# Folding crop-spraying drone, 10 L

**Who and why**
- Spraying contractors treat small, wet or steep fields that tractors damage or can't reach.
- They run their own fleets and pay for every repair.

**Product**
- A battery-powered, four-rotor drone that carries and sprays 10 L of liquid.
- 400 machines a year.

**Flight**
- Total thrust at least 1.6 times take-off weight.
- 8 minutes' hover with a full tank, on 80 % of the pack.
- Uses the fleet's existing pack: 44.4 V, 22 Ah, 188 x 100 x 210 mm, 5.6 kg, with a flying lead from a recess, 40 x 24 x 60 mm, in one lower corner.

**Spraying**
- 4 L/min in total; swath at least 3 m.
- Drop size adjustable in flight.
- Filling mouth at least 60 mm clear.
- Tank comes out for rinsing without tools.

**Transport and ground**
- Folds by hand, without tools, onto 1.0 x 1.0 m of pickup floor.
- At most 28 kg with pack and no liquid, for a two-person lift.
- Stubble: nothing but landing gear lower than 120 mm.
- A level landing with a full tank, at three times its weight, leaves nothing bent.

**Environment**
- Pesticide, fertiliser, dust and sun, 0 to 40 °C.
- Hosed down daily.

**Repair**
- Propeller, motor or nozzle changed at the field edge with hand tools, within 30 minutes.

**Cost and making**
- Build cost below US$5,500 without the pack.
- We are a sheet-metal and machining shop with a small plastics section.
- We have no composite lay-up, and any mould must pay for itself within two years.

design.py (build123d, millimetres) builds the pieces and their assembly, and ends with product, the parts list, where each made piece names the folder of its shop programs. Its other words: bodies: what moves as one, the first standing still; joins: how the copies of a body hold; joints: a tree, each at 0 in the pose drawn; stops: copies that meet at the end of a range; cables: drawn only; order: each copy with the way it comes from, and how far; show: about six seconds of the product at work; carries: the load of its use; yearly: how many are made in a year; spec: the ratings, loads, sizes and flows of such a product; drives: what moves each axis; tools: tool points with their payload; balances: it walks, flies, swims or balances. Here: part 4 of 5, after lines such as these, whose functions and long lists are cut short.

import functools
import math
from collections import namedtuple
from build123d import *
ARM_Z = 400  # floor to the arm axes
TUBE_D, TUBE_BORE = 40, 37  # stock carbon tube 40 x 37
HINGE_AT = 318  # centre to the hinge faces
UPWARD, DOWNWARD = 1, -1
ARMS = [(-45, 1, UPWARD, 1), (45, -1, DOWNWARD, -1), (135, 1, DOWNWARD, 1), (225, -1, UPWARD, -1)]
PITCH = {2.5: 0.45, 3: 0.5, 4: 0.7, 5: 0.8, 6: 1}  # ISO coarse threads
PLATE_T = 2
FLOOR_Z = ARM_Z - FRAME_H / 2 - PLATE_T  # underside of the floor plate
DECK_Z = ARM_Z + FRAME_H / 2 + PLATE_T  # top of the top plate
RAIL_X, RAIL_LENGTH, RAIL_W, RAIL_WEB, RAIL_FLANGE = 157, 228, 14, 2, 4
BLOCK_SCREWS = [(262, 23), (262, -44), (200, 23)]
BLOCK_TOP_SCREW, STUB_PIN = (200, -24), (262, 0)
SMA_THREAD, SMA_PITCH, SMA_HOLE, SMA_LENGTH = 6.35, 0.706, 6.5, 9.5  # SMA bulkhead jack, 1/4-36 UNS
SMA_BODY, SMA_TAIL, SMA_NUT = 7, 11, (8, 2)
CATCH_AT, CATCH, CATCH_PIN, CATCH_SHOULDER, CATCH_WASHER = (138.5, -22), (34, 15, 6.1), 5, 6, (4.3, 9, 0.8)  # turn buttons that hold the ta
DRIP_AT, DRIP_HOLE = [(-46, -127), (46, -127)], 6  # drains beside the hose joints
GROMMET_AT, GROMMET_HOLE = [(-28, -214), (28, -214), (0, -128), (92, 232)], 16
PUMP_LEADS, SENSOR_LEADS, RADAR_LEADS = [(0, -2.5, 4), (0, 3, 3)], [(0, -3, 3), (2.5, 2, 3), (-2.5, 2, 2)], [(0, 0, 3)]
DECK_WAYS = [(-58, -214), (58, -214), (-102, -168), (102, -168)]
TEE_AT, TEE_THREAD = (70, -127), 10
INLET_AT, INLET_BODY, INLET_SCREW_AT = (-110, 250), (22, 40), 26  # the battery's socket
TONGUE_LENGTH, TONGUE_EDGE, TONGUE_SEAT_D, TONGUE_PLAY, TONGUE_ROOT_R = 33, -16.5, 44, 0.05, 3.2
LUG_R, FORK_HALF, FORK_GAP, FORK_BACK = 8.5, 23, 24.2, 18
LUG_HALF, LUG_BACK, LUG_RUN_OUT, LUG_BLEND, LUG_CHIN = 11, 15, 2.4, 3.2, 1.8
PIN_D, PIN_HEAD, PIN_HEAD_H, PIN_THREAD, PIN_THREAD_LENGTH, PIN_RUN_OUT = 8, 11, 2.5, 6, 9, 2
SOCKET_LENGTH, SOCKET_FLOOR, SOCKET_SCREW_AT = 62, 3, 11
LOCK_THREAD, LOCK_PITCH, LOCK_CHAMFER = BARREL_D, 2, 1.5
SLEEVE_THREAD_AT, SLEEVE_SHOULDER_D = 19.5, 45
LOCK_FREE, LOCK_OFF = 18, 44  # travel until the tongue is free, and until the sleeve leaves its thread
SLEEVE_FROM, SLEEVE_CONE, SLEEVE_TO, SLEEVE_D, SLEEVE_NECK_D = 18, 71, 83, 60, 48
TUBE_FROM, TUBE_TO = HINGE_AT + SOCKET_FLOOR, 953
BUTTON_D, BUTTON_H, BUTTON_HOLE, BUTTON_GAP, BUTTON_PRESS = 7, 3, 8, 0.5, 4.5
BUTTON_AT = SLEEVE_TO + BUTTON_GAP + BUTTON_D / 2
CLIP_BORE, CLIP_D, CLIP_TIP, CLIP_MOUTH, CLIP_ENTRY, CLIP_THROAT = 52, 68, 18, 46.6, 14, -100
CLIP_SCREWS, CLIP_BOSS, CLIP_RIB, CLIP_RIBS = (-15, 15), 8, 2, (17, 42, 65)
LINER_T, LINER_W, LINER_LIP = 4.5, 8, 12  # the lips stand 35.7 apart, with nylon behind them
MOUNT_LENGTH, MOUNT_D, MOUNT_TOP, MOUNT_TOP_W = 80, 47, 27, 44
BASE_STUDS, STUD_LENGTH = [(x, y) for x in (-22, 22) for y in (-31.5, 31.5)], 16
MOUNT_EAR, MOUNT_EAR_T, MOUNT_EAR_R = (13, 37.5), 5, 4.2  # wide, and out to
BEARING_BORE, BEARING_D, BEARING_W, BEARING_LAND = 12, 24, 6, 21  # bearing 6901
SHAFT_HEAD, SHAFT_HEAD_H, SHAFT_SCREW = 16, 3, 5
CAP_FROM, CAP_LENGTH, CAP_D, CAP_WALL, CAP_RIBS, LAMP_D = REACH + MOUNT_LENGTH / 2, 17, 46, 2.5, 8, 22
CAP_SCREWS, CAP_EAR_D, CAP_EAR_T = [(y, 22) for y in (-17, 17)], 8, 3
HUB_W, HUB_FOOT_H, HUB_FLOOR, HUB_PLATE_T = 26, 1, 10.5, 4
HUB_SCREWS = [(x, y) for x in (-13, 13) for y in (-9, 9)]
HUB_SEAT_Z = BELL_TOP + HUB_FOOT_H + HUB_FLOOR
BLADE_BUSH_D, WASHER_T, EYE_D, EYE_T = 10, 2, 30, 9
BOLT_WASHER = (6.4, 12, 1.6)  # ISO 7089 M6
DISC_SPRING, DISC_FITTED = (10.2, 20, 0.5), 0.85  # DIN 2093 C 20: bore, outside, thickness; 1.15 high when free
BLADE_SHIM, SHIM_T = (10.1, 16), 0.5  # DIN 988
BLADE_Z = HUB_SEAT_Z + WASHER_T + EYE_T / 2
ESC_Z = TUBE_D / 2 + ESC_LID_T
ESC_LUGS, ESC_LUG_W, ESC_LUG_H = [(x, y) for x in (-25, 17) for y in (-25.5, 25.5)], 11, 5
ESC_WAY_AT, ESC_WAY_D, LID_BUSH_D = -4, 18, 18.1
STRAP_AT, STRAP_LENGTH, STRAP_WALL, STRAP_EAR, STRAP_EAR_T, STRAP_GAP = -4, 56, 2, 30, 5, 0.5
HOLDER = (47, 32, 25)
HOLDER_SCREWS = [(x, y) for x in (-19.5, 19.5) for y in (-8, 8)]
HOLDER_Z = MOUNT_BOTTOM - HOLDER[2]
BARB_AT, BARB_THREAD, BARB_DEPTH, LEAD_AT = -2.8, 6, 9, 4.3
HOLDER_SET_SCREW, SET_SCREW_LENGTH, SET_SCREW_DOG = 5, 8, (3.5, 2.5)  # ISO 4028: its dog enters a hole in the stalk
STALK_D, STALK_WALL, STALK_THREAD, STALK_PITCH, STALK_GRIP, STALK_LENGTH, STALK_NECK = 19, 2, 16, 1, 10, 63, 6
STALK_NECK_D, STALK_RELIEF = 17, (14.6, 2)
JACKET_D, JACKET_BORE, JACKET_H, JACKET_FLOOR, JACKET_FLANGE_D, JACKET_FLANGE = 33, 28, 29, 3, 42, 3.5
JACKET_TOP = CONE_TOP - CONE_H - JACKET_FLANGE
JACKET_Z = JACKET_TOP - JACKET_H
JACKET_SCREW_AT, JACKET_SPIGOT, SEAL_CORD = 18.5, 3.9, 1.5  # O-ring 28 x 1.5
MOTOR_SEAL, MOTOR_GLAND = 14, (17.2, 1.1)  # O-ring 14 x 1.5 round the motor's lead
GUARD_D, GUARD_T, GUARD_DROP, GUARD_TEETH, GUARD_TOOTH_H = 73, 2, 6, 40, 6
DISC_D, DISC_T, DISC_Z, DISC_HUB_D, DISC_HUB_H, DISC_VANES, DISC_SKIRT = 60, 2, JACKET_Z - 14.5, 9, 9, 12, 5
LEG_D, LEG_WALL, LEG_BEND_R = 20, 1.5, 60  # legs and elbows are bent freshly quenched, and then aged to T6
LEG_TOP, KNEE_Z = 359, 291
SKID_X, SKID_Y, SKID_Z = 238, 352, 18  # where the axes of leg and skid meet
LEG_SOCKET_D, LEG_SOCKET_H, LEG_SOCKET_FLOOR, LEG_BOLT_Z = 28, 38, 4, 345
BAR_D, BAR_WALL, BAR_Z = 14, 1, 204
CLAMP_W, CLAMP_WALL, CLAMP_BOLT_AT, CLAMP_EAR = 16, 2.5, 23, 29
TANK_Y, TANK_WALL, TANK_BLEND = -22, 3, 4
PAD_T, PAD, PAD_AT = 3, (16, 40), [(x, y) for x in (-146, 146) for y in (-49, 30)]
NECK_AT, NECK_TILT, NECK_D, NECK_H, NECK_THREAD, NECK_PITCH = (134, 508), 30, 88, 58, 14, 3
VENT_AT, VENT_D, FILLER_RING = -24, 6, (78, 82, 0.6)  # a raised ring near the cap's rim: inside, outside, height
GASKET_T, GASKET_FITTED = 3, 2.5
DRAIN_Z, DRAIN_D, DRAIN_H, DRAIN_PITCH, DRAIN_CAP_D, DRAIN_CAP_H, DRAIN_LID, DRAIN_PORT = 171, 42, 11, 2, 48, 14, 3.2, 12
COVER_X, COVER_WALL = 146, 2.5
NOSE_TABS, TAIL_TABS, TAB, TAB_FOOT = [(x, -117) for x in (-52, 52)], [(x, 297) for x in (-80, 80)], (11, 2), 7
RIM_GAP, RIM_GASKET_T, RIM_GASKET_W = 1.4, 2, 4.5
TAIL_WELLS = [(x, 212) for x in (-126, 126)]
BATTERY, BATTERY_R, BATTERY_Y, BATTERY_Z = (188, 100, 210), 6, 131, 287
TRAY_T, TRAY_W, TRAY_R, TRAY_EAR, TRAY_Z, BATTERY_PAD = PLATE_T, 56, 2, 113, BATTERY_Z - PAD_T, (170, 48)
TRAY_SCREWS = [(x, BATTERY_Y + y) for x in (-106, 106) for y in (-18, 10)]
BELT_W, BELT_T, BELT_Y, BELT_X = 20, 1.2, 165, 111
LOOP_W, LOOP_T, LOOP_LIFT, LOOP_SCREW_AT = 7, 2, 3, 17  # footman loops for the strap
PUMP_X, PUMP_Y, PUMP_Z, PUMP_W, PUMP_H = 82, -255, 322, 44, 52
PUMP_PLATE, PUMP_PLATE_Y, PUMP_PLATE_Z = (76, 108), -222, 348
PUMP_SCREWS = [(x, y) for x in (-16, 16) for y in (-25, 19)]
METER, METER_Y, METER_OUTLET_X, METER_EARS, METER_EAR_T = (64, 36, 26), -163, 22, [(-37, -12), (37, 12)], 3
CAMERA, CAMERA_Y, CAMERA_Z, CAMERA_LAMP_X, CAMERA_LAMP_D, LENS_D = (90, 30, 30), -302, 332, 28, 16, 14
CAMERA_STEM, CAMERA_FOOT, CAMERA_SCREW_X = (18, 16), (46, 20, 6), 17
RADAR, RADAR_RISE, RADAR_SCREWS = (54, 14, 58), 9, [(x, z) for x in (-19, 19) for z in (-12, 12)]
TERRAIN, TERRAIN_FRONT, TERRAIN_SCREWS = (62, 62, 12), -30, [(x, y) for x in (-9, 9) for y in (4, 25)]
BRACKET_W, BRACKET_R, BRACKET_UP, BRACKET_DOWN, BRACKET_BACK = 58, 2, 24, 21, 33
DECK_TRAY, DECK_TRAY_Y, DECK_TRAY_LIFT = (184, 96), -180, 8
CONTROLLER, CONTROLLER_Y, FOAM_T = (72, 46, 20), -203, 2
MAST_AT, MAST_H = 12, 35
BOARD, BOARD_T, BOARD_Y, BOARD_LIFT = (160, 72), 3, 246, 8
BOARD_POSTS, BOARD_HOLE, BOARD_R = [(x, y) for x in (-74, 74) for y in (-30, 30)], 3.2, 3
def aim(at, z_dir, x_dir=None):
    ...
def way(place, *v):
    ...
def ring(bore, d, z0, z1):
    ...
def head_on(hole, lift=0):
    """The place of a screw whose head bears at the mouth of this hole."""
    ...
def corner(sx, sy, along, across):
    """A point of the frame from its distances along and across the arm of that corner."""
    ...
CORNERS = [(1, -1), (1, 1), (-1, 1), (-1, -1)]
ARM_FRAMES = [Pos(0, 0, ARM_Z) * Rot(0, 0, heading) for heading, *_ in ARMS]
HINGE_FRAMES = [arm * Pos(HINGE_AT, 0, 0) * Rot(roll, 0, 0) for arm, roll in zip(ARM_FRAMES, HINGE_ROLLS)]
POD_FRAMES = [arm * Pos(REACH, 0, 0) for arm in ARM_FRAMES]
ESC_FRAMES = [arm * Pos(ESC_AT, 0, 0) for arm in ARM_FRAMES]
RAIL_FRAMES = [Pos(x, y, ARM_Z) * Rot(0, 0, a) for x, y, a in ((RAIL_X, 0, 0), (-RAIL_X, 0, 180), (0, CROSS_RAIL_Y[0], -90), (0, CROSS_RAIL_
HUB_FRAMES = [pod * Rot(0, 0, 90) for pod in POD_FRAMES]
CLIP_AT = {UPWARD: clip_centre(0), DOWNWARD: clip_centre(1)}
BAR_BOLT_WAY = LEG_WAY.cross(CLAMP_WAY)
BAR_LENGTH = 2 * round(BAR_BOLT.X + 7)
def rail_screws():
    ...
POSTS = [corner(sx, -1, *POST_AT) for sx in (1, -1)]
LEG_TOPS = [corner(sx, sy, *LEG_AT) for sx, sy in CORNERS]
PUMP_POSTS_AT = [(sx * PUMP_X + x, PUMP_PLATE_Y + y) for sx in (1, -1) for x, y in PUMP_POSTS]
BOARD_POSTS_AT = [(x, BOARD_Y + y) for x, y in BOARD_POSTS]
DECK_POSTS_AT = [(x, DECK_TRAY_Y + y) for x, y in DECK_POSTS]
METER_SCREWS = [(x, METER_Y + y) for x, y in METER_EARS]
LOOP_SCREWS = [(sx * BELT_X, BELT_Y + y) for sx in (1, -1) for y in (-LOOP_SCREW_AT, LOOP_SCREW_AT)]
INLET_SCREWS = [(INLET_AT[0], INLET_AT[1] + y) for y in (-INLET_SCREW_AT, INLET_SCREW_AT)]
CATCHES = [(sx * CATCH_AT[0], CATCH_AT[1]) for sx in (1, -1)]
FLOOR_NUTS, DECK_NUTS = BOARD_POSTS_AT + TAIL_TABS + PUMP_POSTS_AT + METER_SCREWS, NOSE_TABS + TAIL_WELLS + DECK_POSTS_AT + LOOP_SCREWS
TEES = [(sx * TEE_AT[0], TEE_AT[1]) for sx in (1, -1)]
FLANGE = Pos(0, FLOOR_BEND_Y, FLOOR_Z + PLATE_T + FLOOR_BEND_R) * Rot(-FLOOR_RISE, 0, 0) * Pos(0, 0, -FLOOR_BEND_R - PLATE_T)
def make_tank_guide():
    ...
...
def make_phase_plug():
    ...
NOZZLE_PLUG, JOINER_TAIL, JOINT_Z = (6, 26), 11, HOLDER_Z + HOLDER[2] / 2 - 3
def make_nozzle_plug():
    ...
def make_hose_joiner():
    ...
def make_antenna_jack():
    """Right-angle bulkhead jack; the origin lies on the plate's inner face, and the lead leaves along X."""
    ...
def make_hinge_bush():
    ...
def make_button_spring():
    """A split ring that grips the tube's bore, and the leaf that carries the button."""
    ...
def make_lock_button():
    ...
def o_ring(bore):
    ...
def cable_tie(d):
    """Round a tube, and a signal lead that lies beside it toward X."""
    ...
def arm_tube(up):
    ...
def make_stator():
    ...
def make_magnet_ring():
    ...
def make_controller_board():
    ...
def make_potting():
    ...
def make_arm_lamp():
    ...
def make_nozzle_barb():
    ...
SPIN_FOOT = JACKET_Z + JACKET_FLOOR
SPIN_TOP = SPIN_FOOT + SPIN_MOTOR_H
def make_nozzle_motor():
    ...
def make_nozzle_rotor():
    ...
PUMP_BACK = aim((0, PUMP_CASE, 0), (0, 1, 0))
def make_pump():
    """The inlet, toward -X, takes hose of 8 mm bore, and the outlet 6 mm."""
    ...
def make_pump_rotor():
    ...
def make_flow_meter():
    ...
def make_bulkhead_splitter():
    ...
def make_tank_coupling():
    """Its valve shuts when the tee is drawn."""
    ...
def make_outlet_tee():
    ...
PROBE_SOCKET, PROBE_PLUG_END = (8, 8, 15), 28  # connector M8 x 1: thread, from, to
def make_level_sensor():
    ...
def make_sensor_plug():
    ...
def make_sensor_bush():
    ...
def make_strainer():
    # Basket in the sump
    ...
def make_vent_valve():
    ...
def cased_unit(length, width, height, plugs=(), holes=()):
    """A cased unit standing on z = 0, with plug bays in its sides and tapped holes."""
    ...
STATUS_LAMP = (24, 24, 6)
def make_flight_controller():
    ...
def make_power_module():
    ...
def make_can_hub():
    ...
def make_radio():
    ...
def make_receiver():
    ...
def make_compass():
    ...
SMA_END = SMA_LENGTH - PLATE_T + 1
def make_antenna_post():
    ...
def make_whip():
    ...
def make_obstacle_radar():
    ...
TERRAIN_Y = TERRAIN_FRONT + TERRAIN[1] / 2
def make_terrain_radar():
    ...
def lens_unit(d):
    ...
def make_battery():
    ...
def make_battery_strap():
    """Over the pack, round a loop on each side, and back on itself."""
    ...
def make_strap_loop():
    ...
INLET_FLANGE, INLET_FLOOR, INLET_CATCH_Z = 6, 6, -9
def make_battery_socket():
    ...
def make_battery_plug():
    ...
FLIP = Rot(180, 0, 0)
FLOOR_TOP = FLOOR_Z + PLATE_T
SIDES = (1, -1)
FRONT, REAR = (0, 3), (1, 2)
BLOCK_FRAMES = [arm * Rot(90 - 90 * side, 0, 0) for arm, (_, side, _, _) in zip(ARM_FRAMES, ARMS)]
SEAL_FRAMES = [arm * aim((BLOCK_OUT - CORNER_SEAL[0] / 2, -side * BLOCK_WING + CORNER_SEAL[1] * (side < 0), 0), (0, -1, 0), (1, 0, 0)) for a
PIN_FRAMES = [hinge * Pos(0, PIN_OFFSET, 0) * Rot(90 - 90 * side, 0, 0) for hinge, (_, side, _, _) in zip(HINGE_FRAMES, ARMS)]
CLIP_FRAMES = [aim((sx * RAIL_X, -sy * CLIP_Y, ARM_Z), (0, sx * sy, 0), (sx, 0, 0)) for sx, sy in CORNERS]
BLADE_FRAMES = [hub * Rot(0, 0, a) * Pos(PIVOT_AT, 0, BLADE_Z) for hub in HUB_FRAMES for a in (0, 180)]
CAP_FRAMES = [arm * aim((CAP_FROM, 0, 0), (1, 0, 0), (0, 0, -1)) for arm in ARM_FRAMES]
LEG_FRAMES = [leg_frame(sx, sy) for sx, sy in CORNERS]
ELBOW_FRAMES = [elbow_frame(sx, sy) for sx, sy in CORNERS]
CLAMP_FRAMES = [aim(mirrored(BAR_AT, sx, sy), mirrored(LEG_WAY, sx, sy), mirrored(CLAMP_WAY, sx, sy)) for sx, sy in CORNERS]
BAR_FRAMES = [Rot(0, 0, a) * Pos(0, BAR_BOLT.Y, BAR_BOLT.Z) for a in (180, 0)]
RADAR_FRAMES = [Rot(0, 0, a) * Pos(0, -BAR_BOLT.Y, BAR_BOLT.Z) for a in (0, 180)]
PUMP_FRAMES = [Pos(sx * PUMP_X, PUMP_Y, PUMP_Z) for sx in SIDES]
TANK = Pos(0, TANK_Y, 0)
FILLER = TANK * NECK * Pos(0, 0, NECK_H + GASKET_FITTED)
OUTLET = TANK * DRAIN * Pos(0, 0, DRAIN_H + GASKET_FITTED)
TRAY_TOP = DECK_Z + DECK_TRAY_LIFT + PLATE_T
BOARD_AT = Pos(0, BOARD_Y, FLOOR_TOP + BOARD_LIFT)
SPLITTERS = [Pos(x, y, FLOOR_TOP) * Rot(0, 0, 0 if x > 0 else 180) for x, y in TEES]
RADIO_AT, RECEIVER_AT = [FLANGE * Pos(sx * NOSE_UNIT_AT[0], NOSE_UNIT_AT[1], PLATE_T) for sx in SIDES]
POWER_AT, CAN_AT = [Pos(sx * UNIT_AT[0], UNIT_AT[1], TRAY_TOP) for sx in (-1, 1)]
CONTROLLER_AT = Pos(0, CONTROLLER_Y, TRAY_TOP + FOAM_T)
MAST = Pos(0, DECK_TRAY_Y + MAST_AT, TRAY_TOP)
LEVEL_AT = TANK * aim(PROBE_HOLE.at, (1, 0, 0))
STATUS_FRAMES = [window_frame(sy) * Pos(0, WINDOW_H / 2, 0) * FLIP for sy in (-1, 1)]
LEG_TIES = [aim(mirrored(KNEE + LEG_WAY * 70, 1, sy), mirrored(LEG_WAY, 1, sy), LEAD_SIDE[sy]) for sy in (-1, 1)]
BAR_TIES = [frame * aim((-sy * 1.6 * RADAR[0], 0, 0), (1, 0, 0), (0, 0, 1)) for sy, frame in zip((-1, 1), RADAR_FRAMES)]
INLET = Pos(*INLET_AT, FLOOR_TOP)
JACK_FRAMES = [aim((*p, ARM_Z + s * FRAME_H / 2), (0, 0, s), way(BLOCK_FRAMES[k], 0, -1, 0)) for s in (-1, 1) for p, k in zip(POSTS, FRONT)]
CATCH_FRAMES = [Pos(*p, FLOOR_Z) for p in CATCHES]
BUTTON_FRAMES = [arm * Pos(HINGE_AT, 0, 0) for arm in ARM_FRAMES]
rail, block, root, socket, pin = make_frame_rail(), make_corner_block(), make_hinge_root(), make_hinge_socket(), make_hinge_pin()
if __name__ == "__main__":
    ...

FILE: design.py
    front_stub, rear_stub, front_tube, rear_tube, button = make_front_stub(), make_rear_stub(), arm_tube(UPWARD), arm_tube(DOWNWARD), make_lock_button()
    sleeve, bush, upper_clip, lower_clip, liner = make_lock_sleeve(), make_hinge_bush(), make_upper_clip(), make_lower_clip(), make_clip_liner()
    mount, base, spacer, bell, shaft = make_motor_mount(), make_motor_base(), make_bearing_spacer(), make_motor_bell(), make_motor_shaft()
    stator, magnets, end_cap, arm_lamp = make_stator(), make_magnet_ring(), make_end_cap(), make_arm_lamp()
    outer_ring, inner_ring = ring(15.9, BEARING_D, 0, BEARING_W), ring(BEARING_BORE, 15.8, 0, BEARING_W)
    base_stud, shaft_washer, blade_washer, clip_screw = make_base_stud(), ring(5.3, 15, 0, 1), ring(10.5, 20, 0, WASHER_T), tapping_screw(4.2, 16)
    hub, hub_plate, blade_bush, blade_ccw, blade_cw = make_propeller_hub(), make_hub_plate(), make_blade_bush(), make_blade_ccw(), make_blade_cw()
    blade_spring, blade_shim, blade_sleeve, bolt_washer = make_blade_spring(), ring(*BLADE_SHIM, 0, SHIM_T), make_blade_sleeve(), ring(*BOLT_WASHER[:2], 0, BOLT_WASHER[2])
    case, lid, strap, controller, potting = make_controller_case(), make_controller_lid(), make_controller_strap(), make_controller_board(), make_potting()
    holder, stalk, cone, jacket, guard, disc = make_nozzle_holder(), make_nozzle_stalk(), make_nozzle_cone(), make_nozzle_jacket(), make_nozzle_guard(), make_spray_disc()
    lid_bush, phase_socket, phase_plug, nozzle_plug, joiner = make_lid_bush(), make_phase_socket(), make_phase_plug(), make_nozzle_plug(), make_hose_joiner()
    nozzle_barb, seal, motor_seal, spin_motor, spin_rotor = make_nozzle_barb(), o_ring(JACKET_BORE), o_ring(MOTOR_SEAL), make_nozzle_motor(), make_nozzle_rotor()
    leg_socket, leg, skid, bar, clamp, elbow, boot = make_leg_socket(), make_leg(), make_skid(), make_crossbar(), make_leg_clamp(), make_elbow(), make_boot()
    bracket, saddle, radar, shaft_spacer, bar_plug = make_radar_bracket(), make_bar_saddle(), make_obstacle_radar(), make_shaft_spacer(), make_bar_plug()
    pump, pump_rotor, pump_plate, splitter, splitter_nut = make_pump(), make_pump_rotor(), make_pump_plate(), make_bulkhead_splitter(), hex_nut(TEE_THREAD, 14, 4)
    catch, catch_screw, catch_washer, catch_spring = make_tank_catch(), make_catch_screw(), ring(*CATCH_WASHER[:2], 0, CATCH_WASHER[2]), ring(5.3, 10, 0, 0.5)
    deck_grommet, pump_grommet, drip_valve, corner_seal, loop = grommet([(0, 0, 12)]), grommet(PUMP_LEADS), make_drip_valve(), make_corner_seal(), make_strap_loop()
    pad, window, post, whip, jack, jack_nut = make_tank_pad(), make_window(), make_antenna_post(), make_whip(), make_antenna_jack(), hex_nut(SMA_THREAD, *SMA_NUT)
    camera_lamp, status_lamp, insert = lens_unit(CAMERA_LAMP_D), cased_unit(*STATUS_LAMP), ring(3, 4, -4, 0)
    stalk_screw, button_spring = make_stalk_screw(), make_button_spring()

    assembly = Compound(children=[
        Location() * make_floor_plate(),  # Floor plate-1
        Pos(0, 0, DECK_Z - PLATE_T) * make_top_plate(),  # Top plate-1
        *[at * rail for at in RAIL_FRAMES],  # Frame rail
        *[at * block for at in BLOCK_FRAMES],  # Corner block
        *[Pos(*p, z) * turn * button_screw(4, 6) for z, turn in ((FLOOR_Z, FLIP), (DECK_Z, Location())) for p in rail_screws()],  # Rail screw
        *[Pos(*p, FLOOR_Z) * FLIP * button_screw(4, 10) for sx, sy in CORNERS for p in [corner(sx, sy, *q) for q in BLOCK_SCREWS]],  # Floor screw
        *[Pos(*p, DECK_Z) * button_screw(4, 10) for sx, sy in CORNERS for p in [corner(sx, sy, *q) for q in BLOCK_SCREWS + [BLOCK_TOP_SCREW]]],  # Deck screw
        *[arm * turn * Pos(*STUB_PIN, DECK_Z - ARM_Z) * button_screw(4, 12) for arm in ARM_FRAMES for turn in (Location(), FLIP)],  # Stub screw
        *[Pos(*p, DECK_Z - PLATE_T) * FLIP * clinch_nut(3) for p in DECK_NUTS],  # Deck nut
        *[Pos(*p, FLOOR_TOP) * clinch_nut(3) for p in PUMP_POSTS_AT + METER_SCREWS],  # Floor nut
        *[Pos(*p, FLOOR_Z) * FLIP * clinch_nut(3) for p in BOARD_POSTS_AT],  # Board nut
        *[Pos(*p, FLOOR_Z) * FLIP * clinch_nut(3) for p in TAIL_TABS],  # Tail nut
        *[at * jack for at in JACK_FRAMES],  # Antenna jack
        *[at * Pos(0, 0, PLATE_T) * jack_nut for at in JACK_FRAMES],  # Antenna nut
        *[Pos(*p, FLOOR_TOP) * pump_grommet for p in GROMMET_AT[:2]],  # Pump grommet
        Pos(*GROMMET_AT[2], FLOOR_TOP) * grommet(SENSOR_LEADS),  # Sensor grommet-1
        Pos(*GROMMET_AT[3], FLOOR_TOP) * grommet(RADAR_LEADS),  # Radar grommet-1
        *[Pos(*p, DECK_Z) * deck_grommet for p in DECK_WAYS],  # Grommet
        *[Pos(*p, FLOOR_TOP) * drip_valve for p in DRIP_AT],  # Drip valve
        Pos(0, TANK_Y, FLOOR_Z) * make_tank_guide(),  # Tank guide-1
        Pos(0, BATTERY_Y, FLOOR_Z) * make_battery_guide(),  # Battery guide-1
        *[CLIP_FRAMES[k] * upper_clip for k in FRONT],  # Upper clip
        *[CLIP_FRAMES[k] * lower_clip for k in REAR],  # Lower clip
        *[at * Pos(*CLIP_AT[up], -LINER_W / 2) * Rot(0, 0, CLIP_ENTRY) * liner for at, (_, _, up, _) in zip(CLIP_FRAMES, ARMS)],  # Clip liner
        *[at * aim((-RAIL_WEB, z, 0), (-1, 0, 0)) * clip_screw for at in CLIP_FRAMES for z in CLIP_SCREWS],  # Clip screw

        *[ARM_FRAMES[k] * front_stub for k in FRONT],  # Front stub
        *[ARM_FRAMES[k] * rear_stub for k in REAR],  # Rear stub
        *[hinge * root for hinge in HINGE_FRAMES],  # Hinge root
        *[hinge * head_on(h) * button_screw(4, 8) for hinge in HINGE_FRAMES for h in ROOT_HOLES],  # Root screw
        *[at * Pos(0, 0, FORK_HALF) * pin for at in PIN_FRAMES],  # Hinge pin
        *[at * Pos(0, 0, -FORK_HALF) * FLIP * lock_nut(PIN_THREAD) for at in PIN_FRAMES],  # Hinge nut
        *[hinge * socket for hinge in HINGE_FRAMES],  # Hinge socket
        *[at * turn * Pos(0, 0, LUG_HALF) * bush for at in PIN_FRAMES for turn in (Location(), FLIP)],  # Hinge bush
        *[hinge * head_on(h) * button_screw(4, 8) for hinge in HINGE_FRAMES for h in SOCKET_HOLES],  # Socket screw
        *[arm * Pos(HINGE_AT, 0, 0) * Rot(-50 * side * up, 0, 0) * sleeve for arm, (_, side, up, _) in zip(ARM_FRAMES, ARMS)],  # Lock sleeve
        *[ARM_FRAMES[k] * front_tube for k in FRONT],  # Front arm tube
        *[ARM_FRAMES[k] * rear_tube for k in REAR],  # Rear arm tube
        *[at * button_spring for at in BUTTON_FRAMES],  # Button spring
        *[at * Pos(BUTTON_AT, 0, 0) * button for at in BUTTON_FRAMES],  # Lock button

        *[pod * mount for pod in POD_FRAMES],  # Motor mount
        *[pod * head_on(h) * cap_screw(4, 25) for pod in POD_FRAMES for h in MOUNT_SIDE_HOLES[:2]],  # Mount screw
        *[pod * head_on(MOUNT_SIDE_HOLES[-1]) * button_screw(4, 6) for pod in POD_FRAMES],  # Mount pin screw
        *[pod * base for pod in POD_FRAMES],  # Motor base
        *[pod * Pos(*p, BASE_TOP) * FLIP * base_stud for pod in POD_FRAMES for p in BASE_STUDS],  # Base stud
        *[pod * Pos(*p, MOUNT_TOP - MOUNT_EAR_T) * FLIP * lock_nut(4) for pod in POD_FRAMES for p in BASE_STUDS],  # Base nut
        *[pod * Pos(0, 0, z) * outer_ring for pod in POD_FRAMES for z in (UPPER_BEARING_Z, MOUNT_TOP)],  # Bearing outer ring
        *[pod * Pos(0, 0, z) * inner_ring for pod in POD_FRAMES for z in (UPPER_BEARING_Z, MOUNT_TOP)],  # Bearing inner ring
        *[pod * spacer for pod in POD_FRAMES],  # Bearing spacer
        *[pod * shaft_spacer for pod in POD_FRAMES],  # Shaft spacer
        *[pod * stator for pod in POD_FRAMES],  # Stator
        *[pod * magnets for pod in POD_FRAMES],  # Magnet ring
        *[at * bell for at in HUB_FRAMES],  # Motor bell
        *[pod * shaft for pod in POD_FRAMES],  # Motor shaft
        *[pod * Pos(0, 0, MOUNT_TOP - 1) * shaft_washer for pod in POD_FRAMES],  # Shaft washer
        *[pod * Pos(0, 0, MOUNT_TOP - 1) * FLIP * button_screw(SHAFT_SCREW, 10) for pod in POD_FRAMES],  # Shaft screw
        *[at * end_cap for at in CAP_FRAMES],  # End cap
        *[at * Pos(*p, CAP_EAR_T) * button_screw(3, 8) for at in CAP_FRAMES for p in CAP_EARS],  # End cap screw
        *[at * Pos(0, 0, CAP_LENGTH) * arm_lamp for at in CAP_FRAMES],  # Arm lamp

        *[at * hub for at in HUB_FRAMES],  # Propeller hub
        *[at * Pos(*p, HUB_SEAT_Z) * cap_screw(4, 20) for at in HUB_FRAMES for p in HUB_SCREWS],  # Hub screw
        *[at * Pos(0, 0, HUB_TOP) * hub_plate for at in HUB_FRAMES],  # Hub plate
        *[at * Pos(0, 0, HUB_SEAT_Z - BLADE_Z) * blade_bush for at in BLADE_FRAMES],  # Blade bush
        *[at * Pos(0, 0, HUB_SEAT_Z - BLADE_Z) * blade_washer for at in BLADE_FRAMES],  # Blade washer
        *[at * Pos(0, 0, z) * blade_shim for at in BLADE_FRAMES for z in (EYE_T / 2, HUB_TOP - BLADE_Z - SHIM_T)],  # Blade shim
        *[at * Pos(0, 0, EYE_T / 2 + SHIM_T + DISC_FITTED) * side * blade_spring for at in BLADE_FRAMES for side in (FLIP, Pos())],  # Blade spring
        *[at * Pos(0, 0, HUB_TOP + HUB_PLATE_T - BLADE_Z) * bolt_washer for at in BLADE_FRAMES],  # Bolt washer
        *[at * Pos(0, 0, HUB_TOP + HUB_PLATE_T + BOLT_WASHER[2] - BLADE_Z) * button_screw(6, 30) for at in BLADE_FRAMES],  # Blade bolt
        *[at * blade_sleeve for at in BLADE_FRAMES],  # Blade sleeve
        *[at * blade_ccw for k, at in enumerate(BLADE_FRAMES) if ARMS[k // 2][3] > 0],  # Blade CCW
        *[at * blade_cw for k, at in enumerate(BLADE_FRAMES) if ARMS[k // 2][3] < 0],  # Blade CW

        *[at * case for at in ESC_FRAMES],  # Controller case
        *[at * controller for at in ESC_FRAMES],  # Rotor controller
        *[at * potting for at in ESC_FRAMES],  # Potting
        *[at * Pos(0, 0, TUBE_D / 2) * lid for at in ESC_FRAMES],  # Controller lid
        *[at * Pos(ESC_WAY_AT, 0, ESC_Z) * lid_bush for at in ESC_FRAMES],  # Lid bush
        *[at * head_on(h) * phase_socket for at in ESC_FRAMES for h in PHASE_HOLES],  # Phase socket
        *[at * head_on(h) * phase_plug for at in ESC_FRAMES for h in PHASE_HOLES],  # Phase plug
        *[at * Pos(STRAP_AT, 0, 0) * strap for at in ESC_FRAMES],  # Controller strap
        *[at * Pos(*p, ESC_Z + ESC_LUG_H) * cap_screw(3, 12) for at in ESC_FRAMES for p in ESC_LUGS],  # Strap screw

        *[pod * holder for pod in POD_FRAMES],  # Nozzle holder
        *[pod * Pos(*p, HOLDER_Z) * FLIP * cap_screw(3, 30) for pod in POD_FRAMES for p in HOLDER_SCREWS],  # Holder screw
        *[pod * head_on(HOLDER_SET_HOLE, (STALK_D - HOLDER[1]) / 2) * stalk_screw for pod in POD_FRAMES],  # Stalk screw
        *[pod * Pos(BARB_AT, 0, JOINT_Z) * joiner for pod in POD_FRAMES],  # Hose joiner
        *[pod * Pos(LEAD_AT, 0, JOINT_Z) * nozzle_plug for pod in POD_FRAMES],  # Nozzle plug
        *[pod * head_on(CONE_PORT) * nozzle_barb for pod in POD_FRAMES],  # Nozzle barb
        *[pod * stalk for pod in POD_FRAMES],  # Nozzle stalk
        *[pod * Pos(0, 0, (SPIN_TOP + CONE_END + MOTOR_GLAND[1]) / 2) * motor_seal for pod in POD_FRAMES],  # Motor seal
        *[pod * cone for pod in POD_FRAMES],  # Nozzle cone
        *[pod * head_on(h) * cap_screw(2.5, 8) for pod in POD_FRAMES for h in CONE_HOLES[:3]],  # Cone screw
        *[pod * Pos(0, 0, JACKET_TOP - SEAL_SEAT[1] / 2) * seal for pod in POD_FRAMES],  # Jacket seal
        *[pod * jacket for pod in POD_FRAMES],  # Nozzle jacket
        *[pod * spin_motor for pod in POD_FRAMES],  # Nozzle motor
        *[pod * spin_rotor for pod in POD_FRAMES],  # Nozzle rotor
        *[pod * Pos(0, 0, JACKET_Z) * guard for pod in POD_FRAMES],  # Nozzle guard
        *[pod * Pos(*p, JACKET_Z - GUARD_T) * FLIP * button_screw(2.5, 8) for pod in POD_FRAMES for p in SPIN_SCREWS],  # Guard screw
        *[pod * Pos(0, 0, DISC_Z) * disc for pod in POD_FRAMES],  # Spray disc
        *[pod * Pos(0, 0, DISC_Z) * FLIP * lock_nut(3) for pod in POD_FRAMES],  # Disc nut

        *[at * Pos(0, 0, FLOOR_Z - KNEE_Z) * leg_socket for at in LEG_FRAMES],  # Leg socket
        *[Pos(*p, FLOOR_Z - LEG_SOCKET_FLOOR) * FLIP * cap_screw(6, 14) for p in LEG_TOPS],  # Leg socket screw
        *[at * leg for at in LEG_FRAMES],  # Leg
        *[at * aim((0, LEG_SOCKET_D / 2, LEG_BOLT_Z - KNEE_Z), (0, 1, 0)) * button_screw(4, 35) for at in LEG_FRAMES],  # Leg bolt
        *[at * aim((0, -LEG_SOCKET_D / 2, LEG_BOLT_Z - KNEE_Z), (0, -1, 0)) * lock_nut(4) for at in LEG_FRAMES],  # Leg nut
        *[Pos(sx * SKID_X, 0, SKID_Z) * skid for sx in SIDES],  # Skid
        *[at * elbow for at in ELBOW_FRAMES],  # Elbow
        *[at * boot for at in ELBOW_FRAMES],  # Boot
        *[at * clamp for at in CLAMP_FRAMES],  # Leg clamp
        *[at * aim((CLAMP_BOLT_AT, CLAMP_HALF, 0), (0, 1, 0)) * button_screw(4, 25) for at in CLAMP_FRAMES],  # Clamp bolt
        *[at * aim((CLAMP_BOLT_AT, -CLAMP_HALF, 0), (0, -1, 0)) * lock_nut(4) for at in CLAMP_FRAMES],  # Clamp nut
        *[at * head_on(CLAMP_HOLES[-1]) * cap_screw(3, 10) for at in CLAMP_FRAMES],  # Pinch screw
        *[at * bar for at in BAR_FRAMES],  # Crossbar
        *[at * aim((s * BAR_LENGTH / 2, 0, 0), (-s, 0, 0), BAR_BOLT_WAY) * bar_plug for at in BAR_FRAMES for s in SIDES],  # Bar plug
        *[at * cable_tie(LEG_D) for at in LEG_TIES],  # Leg tie
        *[at * cable_tie(BAR_D) for at in BAR_TIES],  # Bar tie

        *[at * bracket for at in RADAR_FRAMES],  # Radar bracket
        *[at * aim((0, BRACKET_FACE, RADAR_RISE), (0, -1, 0), (1, 0, 0)) * radar for at in RADAR_FRAMES],  # Obstacle radar
        *[at * Pos(x, 0, 0) * saddle for at in RADAR_FRAMES for x, z in RADAR_SCREWS if z > 0],  # Bar saddle
        *[at * aim((x, SADDLE_HALF, z), (0, 1, 0)) * cap_screw(3, 25) for at in RADAR_FRAMES for x, z in RADAR_SCREWS],  # Saddle screw
        RADAR_FRAMES[0] * Pos(0, TERRAIN_Y, -BRACKET_DOWN) * FLIP * make_terrain_radar(),  # Terrain radar-1
        *[RADAR_FRAMES[0] * Pos(*p, PLATE_T - BRACKET_DOWN) * button_screw(3, 8) for p in TERRAIN_SCREWS],  # Terrain screw

        *[Pos(*p, FLOOR_Z) * FLIP * standoff(FLOOR_Z - PUMP_PLATE_Z - PLATE_T) for p in PUMP_POSTS_AT],  # Pump post
        *[Pos(sx * PUMP_X, PUMP_PLATE_Y, PUMP_PLATE_Z) * pump_plate for sx in SIDES],  # Pump plate
        *[Pos(*p, PUMP_PLATE_Z) * FLIP * button_screw(3, 6) for p in PUMP_POSTS_AT],  # Pump post screw
        *[at * pump for at in PUMP_FRAMES],  # Pump
        *[at * PUMP_BACK * pump_rotor for at in PUMP_FRAMES],  # Pump rotor
        *[Pos(sx * PUMP_X + x, PUMP_PLATE_Y + y, PUMP_PLATE_Z + PLATE_T) * button_screw(3, 8) for sx in SIDES for x, y in PUMP_SCREWS],  # Pump screw
        Pos(0, METER_Y, FLOOR_Z) * make_flow_meter(),  # Flow meter-1
        *[Pos(*p, FLOOR_Z - METER_EAR_T) * FLIP * button_screw(3, 8) for p in METER_SCREWS],  # Meter screw
        *[at * splitter for at in SPLITTERS],  # Bulkhead splitter
        *[Pos(*p, FLOOR_Z) * FLIP * splitter_nut for p in TEES],  # Splitter nut

        *[Pos(*p, DECK_Z) * pad for p in PAD_AT],  # Tank pad
        TANK * make_tank(),  # Tank-1
        TANK * NECK * Pos(0, 0, NECK_SEAT) * make_filler_neck(),  # Filler neck-1
        TANK * DRAIN * make_outlet_neck(),  # Outlet neck-1
        FILLER * make_filler_cap(),  # Filler cap-1
        FILLER * Pos(0, 0, -GASKET_T) * make_filler_gasket(),  # Filler gasket-1
        FILLER * Pos(VENT_AT, 0, 0) * make_vent_valve(),  # Vent valve-1
        OUTLET * make_outlet_cap(),  # Outlet cap-1
        OUTLET * Pos(0, 0, -GASKET_T) * make_outlet_gasket(),  # Outlet gasket-1
        OUTLET * make_tank_coupling(),  # Tank coupling-1
        OUTLET * make_outlet_tee(),  # Outlet tee-1
        OUTLET * Pos(0, 0, DRAIN_LID + SEAL_SEAT[1] / 2) * o_ring(DRAIN_PORT),  # Coupling seal-1
        OUTLET * make_strainer(),  # Strainer-1
        LEVEL_AT * make_sensor_bush(),  # Sensor bush-1
        LEVEL_AT * make_level_sensor(),  # Level sensor-1
        LEVEL_AT * make_sensor_plug(),  # Sensor plug-1
        *[Pos(*p, FLOOR_TOP) * clinch_nut(4) for p in CATCHES],  # Catch nut
        *[at * catch for at in CATCH_FRAMES],  # Tank catch
        *[at * FLIP * catch_washer for at in CATCH_FRAMES],  # Catch washer
        *[at * FLIP * Pos(0, 0, CATCH[2] + 0.1) * catch_spring for at in CATCH_FRAMES],  # Catch spring
        *[at * FLIP * Pos(0, 0, CATCH_WASHER[2]) * catch_screw for at in CATCH_FRAMES],  # Catch screw

        *[Pos(*p, FLOOR_TOP) * clinch_nut(4) for p in TRAY_SCREWS],  # Tray nut
        Pos(0, BATTERY_Y, 0) * make_battery_tray(),  # Battery tray-1
        *[Pos(*p, FLOOR_Z - TRAY_T) * FLIP * button_screw(4, 8) for p in TRAY_SCREWS],  # Tray screw
        Pos(0, BATTERY_Y, TRAY_Z) * make_battery_pad(),  # Battery pad-1
        Pos(0, BATTERY_Y, BATTERY_Z) * make_battery(),  # Battery-1
        Pos(0, BELT_Y, 0) * make_battery_strap(),  # Battery strap-1
        *[Pos(sx * BELT_X, BELT_Y, DECK_Z) * loop for sx in SIDES],  # Strap loop
        *[Pos(*p, DECK_Z + LOOP_T) * button_screw(3, 6) for p in LOOP_SCREWS],  # Loop screw
        INLET * make_battery_socket(),  # Battery socket-1

        *[Pos(*p, FLOOR_Z) * FLIP * button_screw(3, 8) for p in INLET_SCREWS],  # Inlet screw
        INLET * make_battery_plug(),  # Battery plug-1
        *[Pos(*p, FLOOR_TOP) * standoff(BOARD_LIFT) for p in BOARD_POSTS_AT],  # Standoff
        *[Pos(*p, DECK_Z) * standoff(DECK_TRAY_LIFT) for p in DECK_POSTS_AT],  # Standoff
        BOARD_AT * make_distribution_board(),  # Distribution board-1
        *[BOARD_AT * Pos(*p, BOARD_T) * button_screw(3, 8) for p in BOARD_POSTS],  # Board screw
        *[Pos(*p, TRAY_TOP) * button_screw(3, 6) for p in DECK_POSTS_AT],  # Standoff screw

        Pos(0, DECK_TRAY_Y, TRAY_TOP - PLATE_T) * make_avionics_tray(),  # Avionics tray-1
        CONTROLLER_AT * Pos(0, 0, -FOAM_T) * make_controller_pad(),  # Controller pad-1
        CONTROLLER_AT * make_flight_controller(),  # Flight controller-1
        POWER_AT * make_power_module(),  # Power module-1
        CAN_AT * make_can_hub(),  # CAN hub-1
        MAST * Pos(0, 0, -PLATE_T) * FLIP * clinch_nut(3),  # Mast nut-1
        MAST * standoff(MAST_H),  # Compass mast-1
        MAST * Pos(0, 0, MAST_H) * make_compass(),  # Compass-1
        RADIO_AT * make_radio(),  # Radio-1
        RECEIVER_AT * make_receiver(),  # RTK receiver-1
        *[Pos(*p, DECK_Z) * post for p in POSTS],  # Antenna post
        *[Pos(*p, FLOOR_Z) * FLIP * whip for p in POSTS],  # Whip antenna
        Location() * make_camera_housing(),  # Camera housing-1
        *[CAMERA_FACE * Pos(x, z, 0) * camera_lamp for x, z, _ in CAMERA_EYES[:2]],  # Camera lamp
        CAMERA_FACE * Pos(*CAMERA_EYES[2][:2], 0) * lens_unit(LENS_D),  # Camera-1
        *[CAMERA_SEAT * Pos(s * CAMERA_SCREW_X, 0, 0) * insert for s in SIDES],  # Camera insert
        *[CAMERA_SEAT * Pos(s * CAMERA_SCREW_X, 0, PLATE_T) * button_screw(3, 8) for s in SIDES],  # Camera screw

        Location() * make_nose_canopy(),  # Nose canopy-1
        Location() * make_tail_cover(),  # Tail cover-1
        *[window_frame(sy) * window for sy in (-1, 1)],  # Window
        *[at * status_lamp for at in STATUS_FRAMES],  # Status lamp
        *[Pos(*p, z) * button_screw(3, 8) for places, z in ((NOSE_TABS, DECK_Z + RIM_GAP + TAB[1]), (TAIL_WELLS, DECK_Z + COVER_WALL), (TAIL_TABS, FLOOR_TOP + RIM_GAP + TAB[1])) for p in places],  # Cover screw
        Pos(0, 0, DECK_Z) * make_nose_deck_gasket(),  # Nose deck gasket-1
        FLANGE * Pos(0, 0, PLATE_T) * make_nose_floor_gasket(),  # Nose floor gasket-1
        Pos(0, 0, DECK_Z) * make_tail_deck_gasket(),  # Tail deck gasket-1
        Pos(0, 0, FLOOR_TOP) * make_tail_floor_gasket(),  # Tail floor gasket-1
        *[at * corner_seal for at in SEAL_FRAMES],  # Corner seal
        *[head_on(h, PLATE_T) * tapping_screw(2.9, 9.5) for h in NOSE_HOLES],  # Nose screw
    ])


# ================================================================ the product
BLACK, SATIN, CARBON = "#222224 anodised", "#333335 anodised", "#3c3c3e plastic"
MOULDED, RED, WHITE = "#1e1e1f plastic", "#e0141e plastic", "#f4f4f4 plastic"
ALLOY, SHEET, NYLON, ACETAL, STAINLESS = "aluminium 6061-T6", "aluminium 5052-H32", "PA6-GF30", "acetal (POM)", "stainless steel 303"


def made(name, material, finish, **more):
    return {name: {"folder": name.lower().replace(" ", "_"), "material": material, "finish": finish, **more}}


def standard(size, *names, finish="stainless steel"):
    return {name: {"bought": size, "finish": finish} for name in names}


def unit(name, sold_as, material, finish, grams, **more):
    return {name: {"bought": sold_as, "material": material, "finish": finish, "grams": grams, **more}}


def thread(male, d, start, end, pitch=None):
    return {"male": male, "d": d, "pitch": pitch or PITCH[d], "from": list(start), "to": list(end)}


def standoff_unit(name, length):
    threads = [thread(True, 3, (0, 0, 0), (0, 0, -STUD)), thread(False, 3, (0, 0, length), (0, 0, length - STANDOFF_THREAD))]
    return unit(name, f"male-female hexagon standoff M3 x {length} + 6, 5.5 across flats, aluminium", "aluminium", BLACK, round(0.07 * length, 1), threads=threads)


def tapped_unit(places, z=0, into=8):
    return [thread(False, 3, (x, y, z), (x, y, z + into)) for x, y in places]


SMA_MALE, SMA_FEMALE = [[thread(male, SMA_THREAD, (0, 0, a), (0, 0, b), SMA_PITCH)] for male, a, b in ((True, 0, SMA_LENGTH), (False, SMA_NUT[1] + 0.3, SMA_END))]
SPIN_MOTOR = "sealed brushless motor 2222 with driver, 48 V 60 W, 12000 rpm, IP68, stainless case, 4 mm flatted shaft"
PUMP_UNIT = "diaphragm pump 5 L/min with brushless motor and driver, 36 to 61 V 60 W, inlet for hose 8 mm, outlet 6 mm"
SNAP_BUTTON = "snap button clip for 37 mm bore, button 7 mm, stainless spring steel 0.5"
ROTOR_MOTOR = "frameless brushless outrunner motor 8816, 110 KV, 48 V 80 A, 24 teeth, 28 magnets"

pieces = {}
for entry in (
    made("Floor plate", SHEET, BLACK), made("Top plate", SHEET, BLACK), made("Frame rail", "aluminium 6063-T6", SATIN), made("Corner block", ALLOY, SATIN),
    made("Front stub", ALLOY, BLACK), made("Rear stub", ALLOY, BLACK), made("Hinge pin", STAINLESS, "stainless steel"),
    made("Hinge root", ALLOY, BLACK, threads=[thread(True, LOCK_THREAD, (SLEEVE_FROM, 0, 0), (TONGUE_LENGTH, 0, 0), LOCK_PITCH)]),
    made("Hinge socket", ALLOY, BLACK, threads=[thread(True, LOCK_THREAD, (SLEEVE_FROM, 0, 0), (SOCKET_LENGTH, 0, 0), LOCK_PITCH)]),
    made("Lock sleeve", NYLON, "#29292b plastic", threads=[thread(False, LOCK_THREAD, (SLEEVE_THREAD_AT, 0, 0), (SOCKET_LENGTH, 0, 0), LOCK_PITCH)]),
    made("Upper clip", NYLON, MOULDED), made("Lower clip", NYLON, MOULDED), made("Clip liner", "rubber EPDM", "black rubber"),
    made("Motor mount", ALLOY, SATIN), made("Motor base", ALLOY, BLACK), made("Bearing spacer", ALLOY, "aluminium"), made("Motor bell", ALLOY, SATIN),
    made("Motor shaft", STAINLESS, "stainless steel"), made("Shaft spacer", ALLOY, "aluminium"), made("End cap", NYLON, "#333335 plastic"),
    made("Propeller hub", ALLOY, SATIN), made("Hub plate", ALLOY, SATIN), made("Blade bush", STAINLESS, "stainless steel"), made("Blade sleeve", "brass C360", "brass"),
    made("Blade CCW", NYLON, "#48484a plastic"), made("Blade CW", NYLON, "#48484a plastic"),
    made("Controller case", ALLOY, SATIN), made("Controller lid", SHEET, BLACK), made("Controller strap", ALLOY, SATIN),
    made("Nozzle holder", ALLOY, BLACK), made("Nozzle stalk", ALLOY, BLACK, threads=[thread(False, STALK_THREAD, (0, 0, STALK_FOOT), (0, 0, CONE_TIP + 2), STALK_PITCH)]),
    made("Nozzle cone", ACETAL, MOULDED, threads=[thread(True, STALK_THREAD, (0, 0, CONE_TIP), (0, 0, STALK_FOOT + STALK_RELIEF[1]), STALK_PITCH)]),
    made("Nozzle jacket", ACETAL, MOULDED), made("Nozzle guard", ACETAL, MOULDED), made("Spray disc", ACETAL, MOULDED),
    made("Leg socket", ALLOY, BLACK), made("Leg", ALLOY, SATIN), made("Skid", ALLOY, SATIN), made("Elbow", ALLOY, SATIN),
    made("Leg clamp", ALLOY, BLACK), made("Crossbar", ALLOY, SATIN), made("Bar plug", ALLOY, BLACK),
    made("Tank guide", "ASA", MOULDED), made("Battery guide", "ASA", MOULDED), made("Tank catch", "PA12", MOULDED),
    made("Radar bracket", SHEET, BLACK), made("Bar saddle", ALLOY, BLACK), made("Pump plate", SHEET, BLACK), made("Tank pad", "rubber EPDM", "black rubber"),
    made("Tank", "HDPE", WHITE),
    *[made(name, "HDPE", WHITE, threads=[thread(True, d, (0, 0, length), (0, 0, 0), pitch)]) for name, (d, pitch, length, _) in (("Filler neck", FILLER_NECK), ("Outlet neck", OUTLET_NECK))],
    made("Filler cap", "PP", MOULDED, threads=[thread(False, NECK_D, (0, 0, 0), (0, 0, FILLER_SKIRT + 3), NECK_PITCH)]),
    made("Outlet cap", "PP", WHITE, threads=[thread(False, DRAIN_D, (0, 0, 0), (0, 0, DRAIN_LID - DRAIN_CAP_H), DRAIN_PITCH)]),
    made("Filler gasket", "rubber EPDM", "black rubber"), made("Outlet gasket", "rubber EPDM", "black rubber"),
    made("Battery tray", SHEET, "#6a6a6a anodised"), made("Battery pad", "rubber EPDM", "black rubber"),
    made("Distribution board", "FR4", "green"), made("Avionics tray", SHEET, BLACK), made("Controller pad", "foam", "black foam"),
    made("Camera housing", "PA12", MOULDED), made("Nose canopy", "ASA", RED), made("Tail cover", "ASA", RED), made("Window", "acrylic", "#26262a plastic"),
    *[made(name, "foam", "black foam") for name in ("Nose deck gasket", "Nose floor gasket", "Tail deck gasket", "Tail floor gasket", "Corner seal")],  # closed-cell EPDM

    # Every screw that has no lock nut is set with medium thread locker
    standard("ISO7380 M4x6", "Rail screw", "Mount pin screw"), standard("ISO7380 M4x8", "Root screw", "Socket screw", "Tray screw"),
    standard("ISO7380 M4x10", "Floor screw", "Deck screw"), standard("ISO7380 M4x12", "Stub screw"), standard("ISO7380 M4x25", "Clamp bolt"),
    standard("ISO7380 M4x35", "Leg bolt"), standard("ISO7380 M5x10", "Shaft screw"), standard("ISO7380 M6x30", "Blade bolt"), standard("ISO7380 M3x6", "Pump post screw", "Standoff screw", "Loop screw"),
    standard("ISO7380 M3x8", "Terrain screw", "Pump screw", "Meter screw", "Camera screw", "Cover screw", "End cap screw", "Inlet screw", "Board screw"),
    standard("ISO7380 M2.5x8", "Guard screw"), standard("ISO4762 M2.5x8", "Cone screw", finish="blackened stainless steel"), standard("ISO4762 M3x12", "Strap screw"),
    standard("ISO4762 M3x10", "Pinch screw"), standard("TAPPING 2.9x9.5", "Nose screw"),
    standard("ISO4762 M3x25", "Saddle screw"), standard("ISO4762 M3x30", "Holder screw", finish="blackened stainless steel"), standard("ISO4762 M4x20", "Hub screw"),
    standard("ISO4762 M4x25", "Mount screw"), standard("ISO4762 M6x14", "Leg socket screw"), standard("STUD M4x16", "Base stud"), standard("TAPPING 4.2x16", "Clip screw"),
    standard("ISO10511 M3", "Disc nut"), standard("ISO10511 M4", "Leg nut", "Clamp nut", "Base nut"), standard("ISO7040 M6", "Hinge nut"),
    standard("CLINCH M3", "Deck nut", "Floor nut", "Board nut", "Tail nut", "Mast nut"), standard("CLINCH M4", "Tray nut", "Catch nut"),
    standard("ISO7089 M4", "Catch washer"), standard("ISO7089 M6", "Bolt washer"), standard("INSERT M3x4", "Camera insert", finish="brass"),
    standard("NYLON M10", "Blade washer", finish=MOULDED), standard("BEARING 6901", "Bearing outer ring", "Bearing inner ring"),
    *[standard(f"ORING {bore}x{SEAL_CORD}", name, finish="black rubber") for name, bore in (("Coupling seal", DRAIN_PORT), ("Motor seal", MOTOR_SEAL), ("Jacket seal", JACKET_BORE))],
    unit("Stalk screw", "set screw with dog point ISO 4028 M5 x 8, stainless", "stainless steel", "stainless steel", 0.8,
         threads=[thread(True, HOLDER_SET_SCREW, (0, 0, SET_SCREW_LENGTH - SET_SCREW_DOG[1]), (0, 0, 0))]),
    unit("Catch spring", "wave spring washer 5.3 x 10 x 0.2, stainless, 1.1 high when free, 20 N at 0.5", "stainless steel", "stainless steel", 0.1, flexible=True),
    unit("Catch screw", "shoulder screw 5 x 6, M4, stainless", "stainless steel", "stainless steel", 3.4, threads=[thread(True, 4, (0, 0, -2), (0, 0, -8))]),
    standoff_unit("Standoff", BOARD_LIFT), standoff_unit("Pump post", FLOOR_Z - PUMP_PLATE_Z - PLATE_T), standoff_unit("Compass mast", MAST_H),
    unit("Blade spring", "disc spring DIN 2093 C, 20 x 10.2 x 0.5, 254 N, stainless", "stainless steel", "stainless steel", 0.91, flexible=True),
    unit("Blade shim", "shim ring 10 x 16 x 0.5, stainless, DIN 988", "stainless steel", "stainless steel", 0.48),
    unit("Shaft washer", "large washer ISO7093 M5, 15 x 1, stainless", "stainless steel", "stainless steel", 1.2),
    *[unit(name, "cable tie 2.5 x 100, nylon, 80 N", "PA6", MOULDED, 0.3, flexible=True) for name in ("Leg tie", "Bar tie")],
    unit("Hinge bush", "flanged composite bush 8 x 10 x 9.5, flange 15", "steel", "zinc steel", 2.9),
    unit("Button spring", SNAP_BUTTON, "stainless spring steel 301", "stainless steel", 7, flexible=True), unit("Lock button", SNAP_BUTTON, "stainless steel", "stainless steel", 1.3),
    unit("Boot", "closed-cell NBR foam rubber boot, 36 x 185, for 20 mm tube", "foam", MOULDED, 28),
    unit("Grommet", "rubber grommet for a 16 mm hole, 16 x 12, 2 mm panel", "rubber", "black rubber", 1.44, flexible=True),
    *[unit(f"{name} grommet", "EPDM membrane grommet IP67 for a 16 mm hole, pierced for its leads", "rubber EPDM", "black rubber", 1.8, flexible=True) for name in ("Pump", "Sensor", "Radar")],
    unit("Drip valve", "duckbill drain valve for a 6 mm hole", "rubber EPDM", "black rubber", 0.2, flexible=True),
    *[unit(f"{end} arm tube", f"carbon fibre tube 40 x 37 x {TUBE_TO - TUBE_FROM}, cut and drilled for a {end.lower()} arm", "carbon fibre", CARBON, 178) for end in ("Front", "Rear")],
    unit("Stator", ROTOR_MOTOR, "copper", "copper", 430), unit("Magnet ring", ROTOR_MOTOR, "steel", SATIN, 195),
    unit("Rotor controller", "sensorless brushless speed controller board 12S to 14S, 120 A, with 48 V and 12 V outlets", "FR4", "green", 55),
    unit("Potting", "polyurethane potting resin, two-part", "rubber", "black rubber", 56),
    unit("Phase socket", "insulated gold bullet socket 4 mm, 100 A, for a 6.5 mm hole", "brass", MOULDED, 2),
    unit("Phase plug", "gold bullet plug 4 mm, 100 A, with sealing boot", "brass", MOULDED, 1.5),
    unit("Nozzle plug", "sealed in-line connector pair, three poles, 60 V 3 A, 6 mm", "PA6", MOULDED, 1.5),
    unit("Hose joiner", "straight barbed joiner, hose 6 mm", ACETAL, MOULDED, 0.7),
    unit("Arm lamp", "LED navigation lamp 22 mm, 12 V 1 W", "PC", "#55555a plastic", 4),
    # The barb's check valve stops the tank from draining through the nozzles when the pumps stand.
    unit("Nozzle barb", "hose barb M6 with sealing ring and check valve that opens at 0.3 bar, hose 6 mm, stainless", "stainless steel", "stainless steel", 3, threads=[thread(True, BARB_THREAD, (0, 0, 0), (0, 0, -6))]),
    unit("Nozzle motor", SPIN_MOTOR, "stainless steel", "stainless steel", 32, threads=[thread(False, 2.5, (x, y, SPIN_FOOT), (x, y, SPIN_FOOT + 4.5)) for x, y in SPIN_SCREWS]),
    unit("Nozzle rotor", SPIN_MOTOR, "stainless steel", "stainless steel", 12, threads=[thread(True, 3, (0, 0, DISC_Z + 0.3), (0, 0, DISC_Z - 5))]),
    unit("Pump", PUMP_UNIT, NYLON, MOULDED, 280, threads=tapped_unit([(x, y + PUMP_PLATE_Y - PUMP_Y) for x, y in PUMP_SCREWS], PUMP_H / 2, -8)),
    unit("Pump rotor", PUMP_UNIT, "steel", BLACK, 70),
    unit("Flow meter", "two-channel flow meter 0.3 to 6 L/min, 5 V, hose 6 mm", ACETAL, MOULDED, 60),
    unit("Bulkhead splitter", "barbed bulkhead Y fitting M10x1, hose 6 mm", ACETAL, MOULDED, 8, threads=[thread(True, TEE_THREAD, (0, 0, 0), (0, 0, -8), 1)]),
    unit("Splitter nut", "panel nut M10x1", "PA6", MOULDED, 0.5, threads=[thread(False, TEE_THREAD, (0, 0, 0), (0, 0, 4), 1)]),
    unit("Tank coupling", "self-closing quick coupling socket M12x1, with O-ring seat", "PP", MOULDED, 5, threads=[thread(True, DRAIN_PORT, (0, 0, DRAIN_LID), (0, 0, -7), 1)]),
    unit("Outlet tee", "quick coupling tee plug, hose 8 mm, with its O-ring", "PP", MOULDED, 4),
    unit("Strainer", "suction strainer M12x1, 50 mesh", "PP", WHITE, 6, threads=[thread(False, DRAIN_PORT, (0, 0, 0), (0, 0, -8), 1)]),
    unit("Vent valve", "duckbill vent valve for a 6 mm hole", "rubber EPDM", "black rubber", 0.4, flexible=True),
    unit("Level sensor", "optical liquid level sensor 5 V, push-in, 6 mm stem, connector M8", "PPSU", MOULDED, 3, threads=[thread(True, PROBE_SOCKET[0], (0, 0, PROBE_SOCKET[2]), (0, 0, PROBE_SOCKET[1]), 1)]),
    unit("Sensor plug", "sensor plug M8, three poles, IP67", "PA6", MOULDED, 3, threads=[thread(False, PROBE_SOCKET[0], (0, 0, PROBE_SOCKET[1]), (0, 0, PROBE_SOCKET[2] + 1), 1)]),
    unit("Sensor bush", "EPDM sealing grommet for a 10 mm hole and a 6 mm stem", "rubber EPDM", "black rubber", 0.6, flexible=True),
    unit("Lid bush", "nylon cable bush for an 18 mm hole, 16 mm bore", "PA6", MOULDED, 0.5),
    unit("Battery", "lithium polymer battery pack 12S 44.4 V 22 Ah 25 C in a hard case, with protection board, thermistor and lead", "ABS", "#9a9a98 plastic", 5600),
    unit("Battery strap", "hook-and-loop webbing strap 20 x 450", "fabric", "black fabric", 10, flexible=True),
    unit("Strap loop", "footman loop for 20 mm webbing, stainless", "stainless steel", "stainless steel", 5),
    unit("Battery socket", "anti-spark two-pole flanged panel socket with gasket, 10 mm contacts, 60 V 180 A, 350 A peak", "PA6", MOULDED, 55, threads=tapped_unit([(0, -INLET_SCREW_AT), (0, INLET_SCREW_AT)], into=INLET_FLANGE)),
    unit("Battery plug", "anti-spark two-pole keyed plug with latch, 10 mm contacts, 60 V 180 A, 350 A peak", "PA6", MOULDED, 50),
    unit("Flight controller", "agricultural flight controller with gyros, accelerometers and barometer, 5 V 4 W", "aluminium", SATIN, 87),
    unit("Power module", "power module 12S to 5 V 3 A and 12 V 5 A, self-adhesive", "aluminium", BLACK, 41),
    unit("CAN hub", "CAN hub module, cased circuit board 12 V 1 W, twelve ports, self-adhesive", "ABS", MOULDED, 35),
    unit("Compass", "satellite receiver and compass puck 5 V 0.5 W", "ABS", MOULDED, 35, threads=[thread(True, 3, (0, 0, 0), (0, 0, -STUD))]),
    unit("Radio", "control and video radio with fan, 12 V 8 W, self-adhesive", "aluminium", BLACK, 74),
    unit("RTK receiver", "dual-antenna RTK receiver 12 V 2 W, self-adhesive", "aluminium", BLACK, 60),
    unit("Antenna jack", "right-angle SMA bulkhead jack with O-ring, on its coaxial lead", "brass", "brass", 4, threads=SMA_MALE),
    unit("Antenna nut", "SMA panel nut 1/4-36", "brass", "brass", 0.4, threads=[thread(False, SMA_THREAD, (0, 0, 0), (0, 0, SMA_NUT[1]), SMA_PITCH)]),
    unit("Antenna post", "helical RTK antenna with SMA plug", "ABS", "#2c2c2e plastic", 22, threads=SMA_FEMALE),
    unit("Whip antenna", "2.4 GHz whip antenna with SMA plug", "TPE", MOULDED, 8, threads=SMA_FEMALE),
    unit("Obstacle radar", "24 GHz obstacle radar 12 V 2 W, IP67", "PC", "#2a2a2c plastic", 70, threads=tapped_unit([(x, z - RADAR_RISE) for x, z in RADAR_SCREWS])),
    unit("Terrain radar", "24 GHz terrain radar 12 V 2 W, IP67", "PC", MOULDED, 70, threads=tapped_unit([(x, TERRAIN_Y - y) for x, y in TERRAIN_SCREWS])),
    unit("Camera", "sealed bullet camera 14 mm, 12 V 1 W", "glass", "#8c8c90 plastic", 6), unit("Camera lamp", "sealed LED spot 16 mm, 12 V 1 W", "PC", "#c8c8c8 plastic", 4),
    unit("Status lamp", "LED status lamp 5 V 0.5 W, self-adhesive", "PC", MOULDED, 5),
):
    pieces.update(entry)


FORE_AND_AFT = {"Stub": ("Front stub", "Rear stub"), "Arm tube": ("Front arm tube", "Rear arm tube"), "Arm clip": ("Upper clip", "Lower clip")}


def of(k, *names):
    """The copies of arm k; a name may come with the number that each arm has."""
    counts = [name if isinstance(name, tuple) else (name, 1) for name in names]
    return [f"{FORE_AND_AFT[name][k in REAR]}-{k // 2 + 1}" if name in FORE_AND_AFT else f"{name}-{k * n + i + 1}" for name, n in counts for i in range(n)]


def each(name, count, first=1):
    return [f"{name}-{i}" for i in range(first, first + count)]


def blades(k):
    return of(k // 2, ("Blade CCW" if ARMS[k][3] > 0 else "Blade CW", 2))


def put(copies, direction=None, travel=40):
    copies = [copies] if isinstance(copies, str) else copies
    return {"put": copies, **({"from": list(direction), "travel": travel} if direction is not None else {})}


def laid(copies, how):
    return {"put": copies, "in_place": how}


def group(name, *steps):
    return {"group": name, "steps": list(steps)}


def unlocked(k):
    return {f"button {k + 1}": BUTTON_PRESS, f"lock {k + 1}": LOCK_TURN, f"blade {k + 1}a": STOWED[k][0], f"blade {k + 1}b": STOWED[k][1]}


def ready_to_fold(k):
    """The sleeve run back and the blades stowed. The two arms of a side are swung in together, to pass each other."""
    other = dict(zip(FRONT + REAR, REAR + FRONT))[k]
    return {**unlocked(k), **unlocked(other), f"fold {other + 1}": 90}


def hinge(name, on, moves, frame, axis=(0, 0, 1), **more):
    return {"name": name, "type": "hinge", "on": on, "moves": moves, "at": list(frame.position), "axis": list(way(frame, *axis)), **more}


ABOVE, BELOW = (0, 0, 1), (0, 0, -1)
FULL_THRUST = 160  # newtons a rotor
LOCK_TURN = 360 * LOCK_FREE // LOCK_PITCH
STOWED = [(97, -83), (76, -104), (104, -76), (83, -97)]  # the blades of each arm, laid back side by side
bodies, joints, joins, stops, drives, order = {"frame": ["Floor plate-1"]}, [], [], [], [], []

# ---------------------------------------------------------------- order: frame and landing gear
FLOOR_RUBBERS = [*each("Pump grommet", 2), "Sensor grommet-1", "Radar grommet-1", *each("Drip valve", 2)]
order += [put("Floor plate-1"), put(each("Tray nut", 4) + each("Catch nut", 2) + each("Floor nut", 10), ABOVE), put(each("Board nut", 4) + each("Tail nut", 2), BELOW), put(FLOOR_RUBBERS, ABOVE),
          put(each("Bulkhead splitter", 2) + each("Antenna jack", 2), ABOVE), put(each("Splitter nut", 2) + each("Antenna nut", 2), BELOW),
          put("Battery socket-1", ABOVE), put(each("Inlet screw", 2), BELOW), put("Flow meter-1", BELOW), put(each("Meter screw", 2), BELOW),
          put(each("Standoff", 4), ABOVE), put("Distribution board-1", ABOVE), put(each("Board screw", 4), ABOVE)]
for side, sx in enumerate(SIDES):
    steps = [put(f"Frame rail-{side + 1}")]
    for k in (2 * side, 2 * side + 1):
        steps += [put(of(k, "Arm clip"), (sx, 0, 0)), put(of(k, ("Clip screw", 2)), (-sx, 0, 0)), put(of(k, "Clip liner"), (0, 1, 0))]
    order += [group(f"side rail {side + 1}", *steps), put(f"@side rail {side + 1}", ABOVE, 150)]
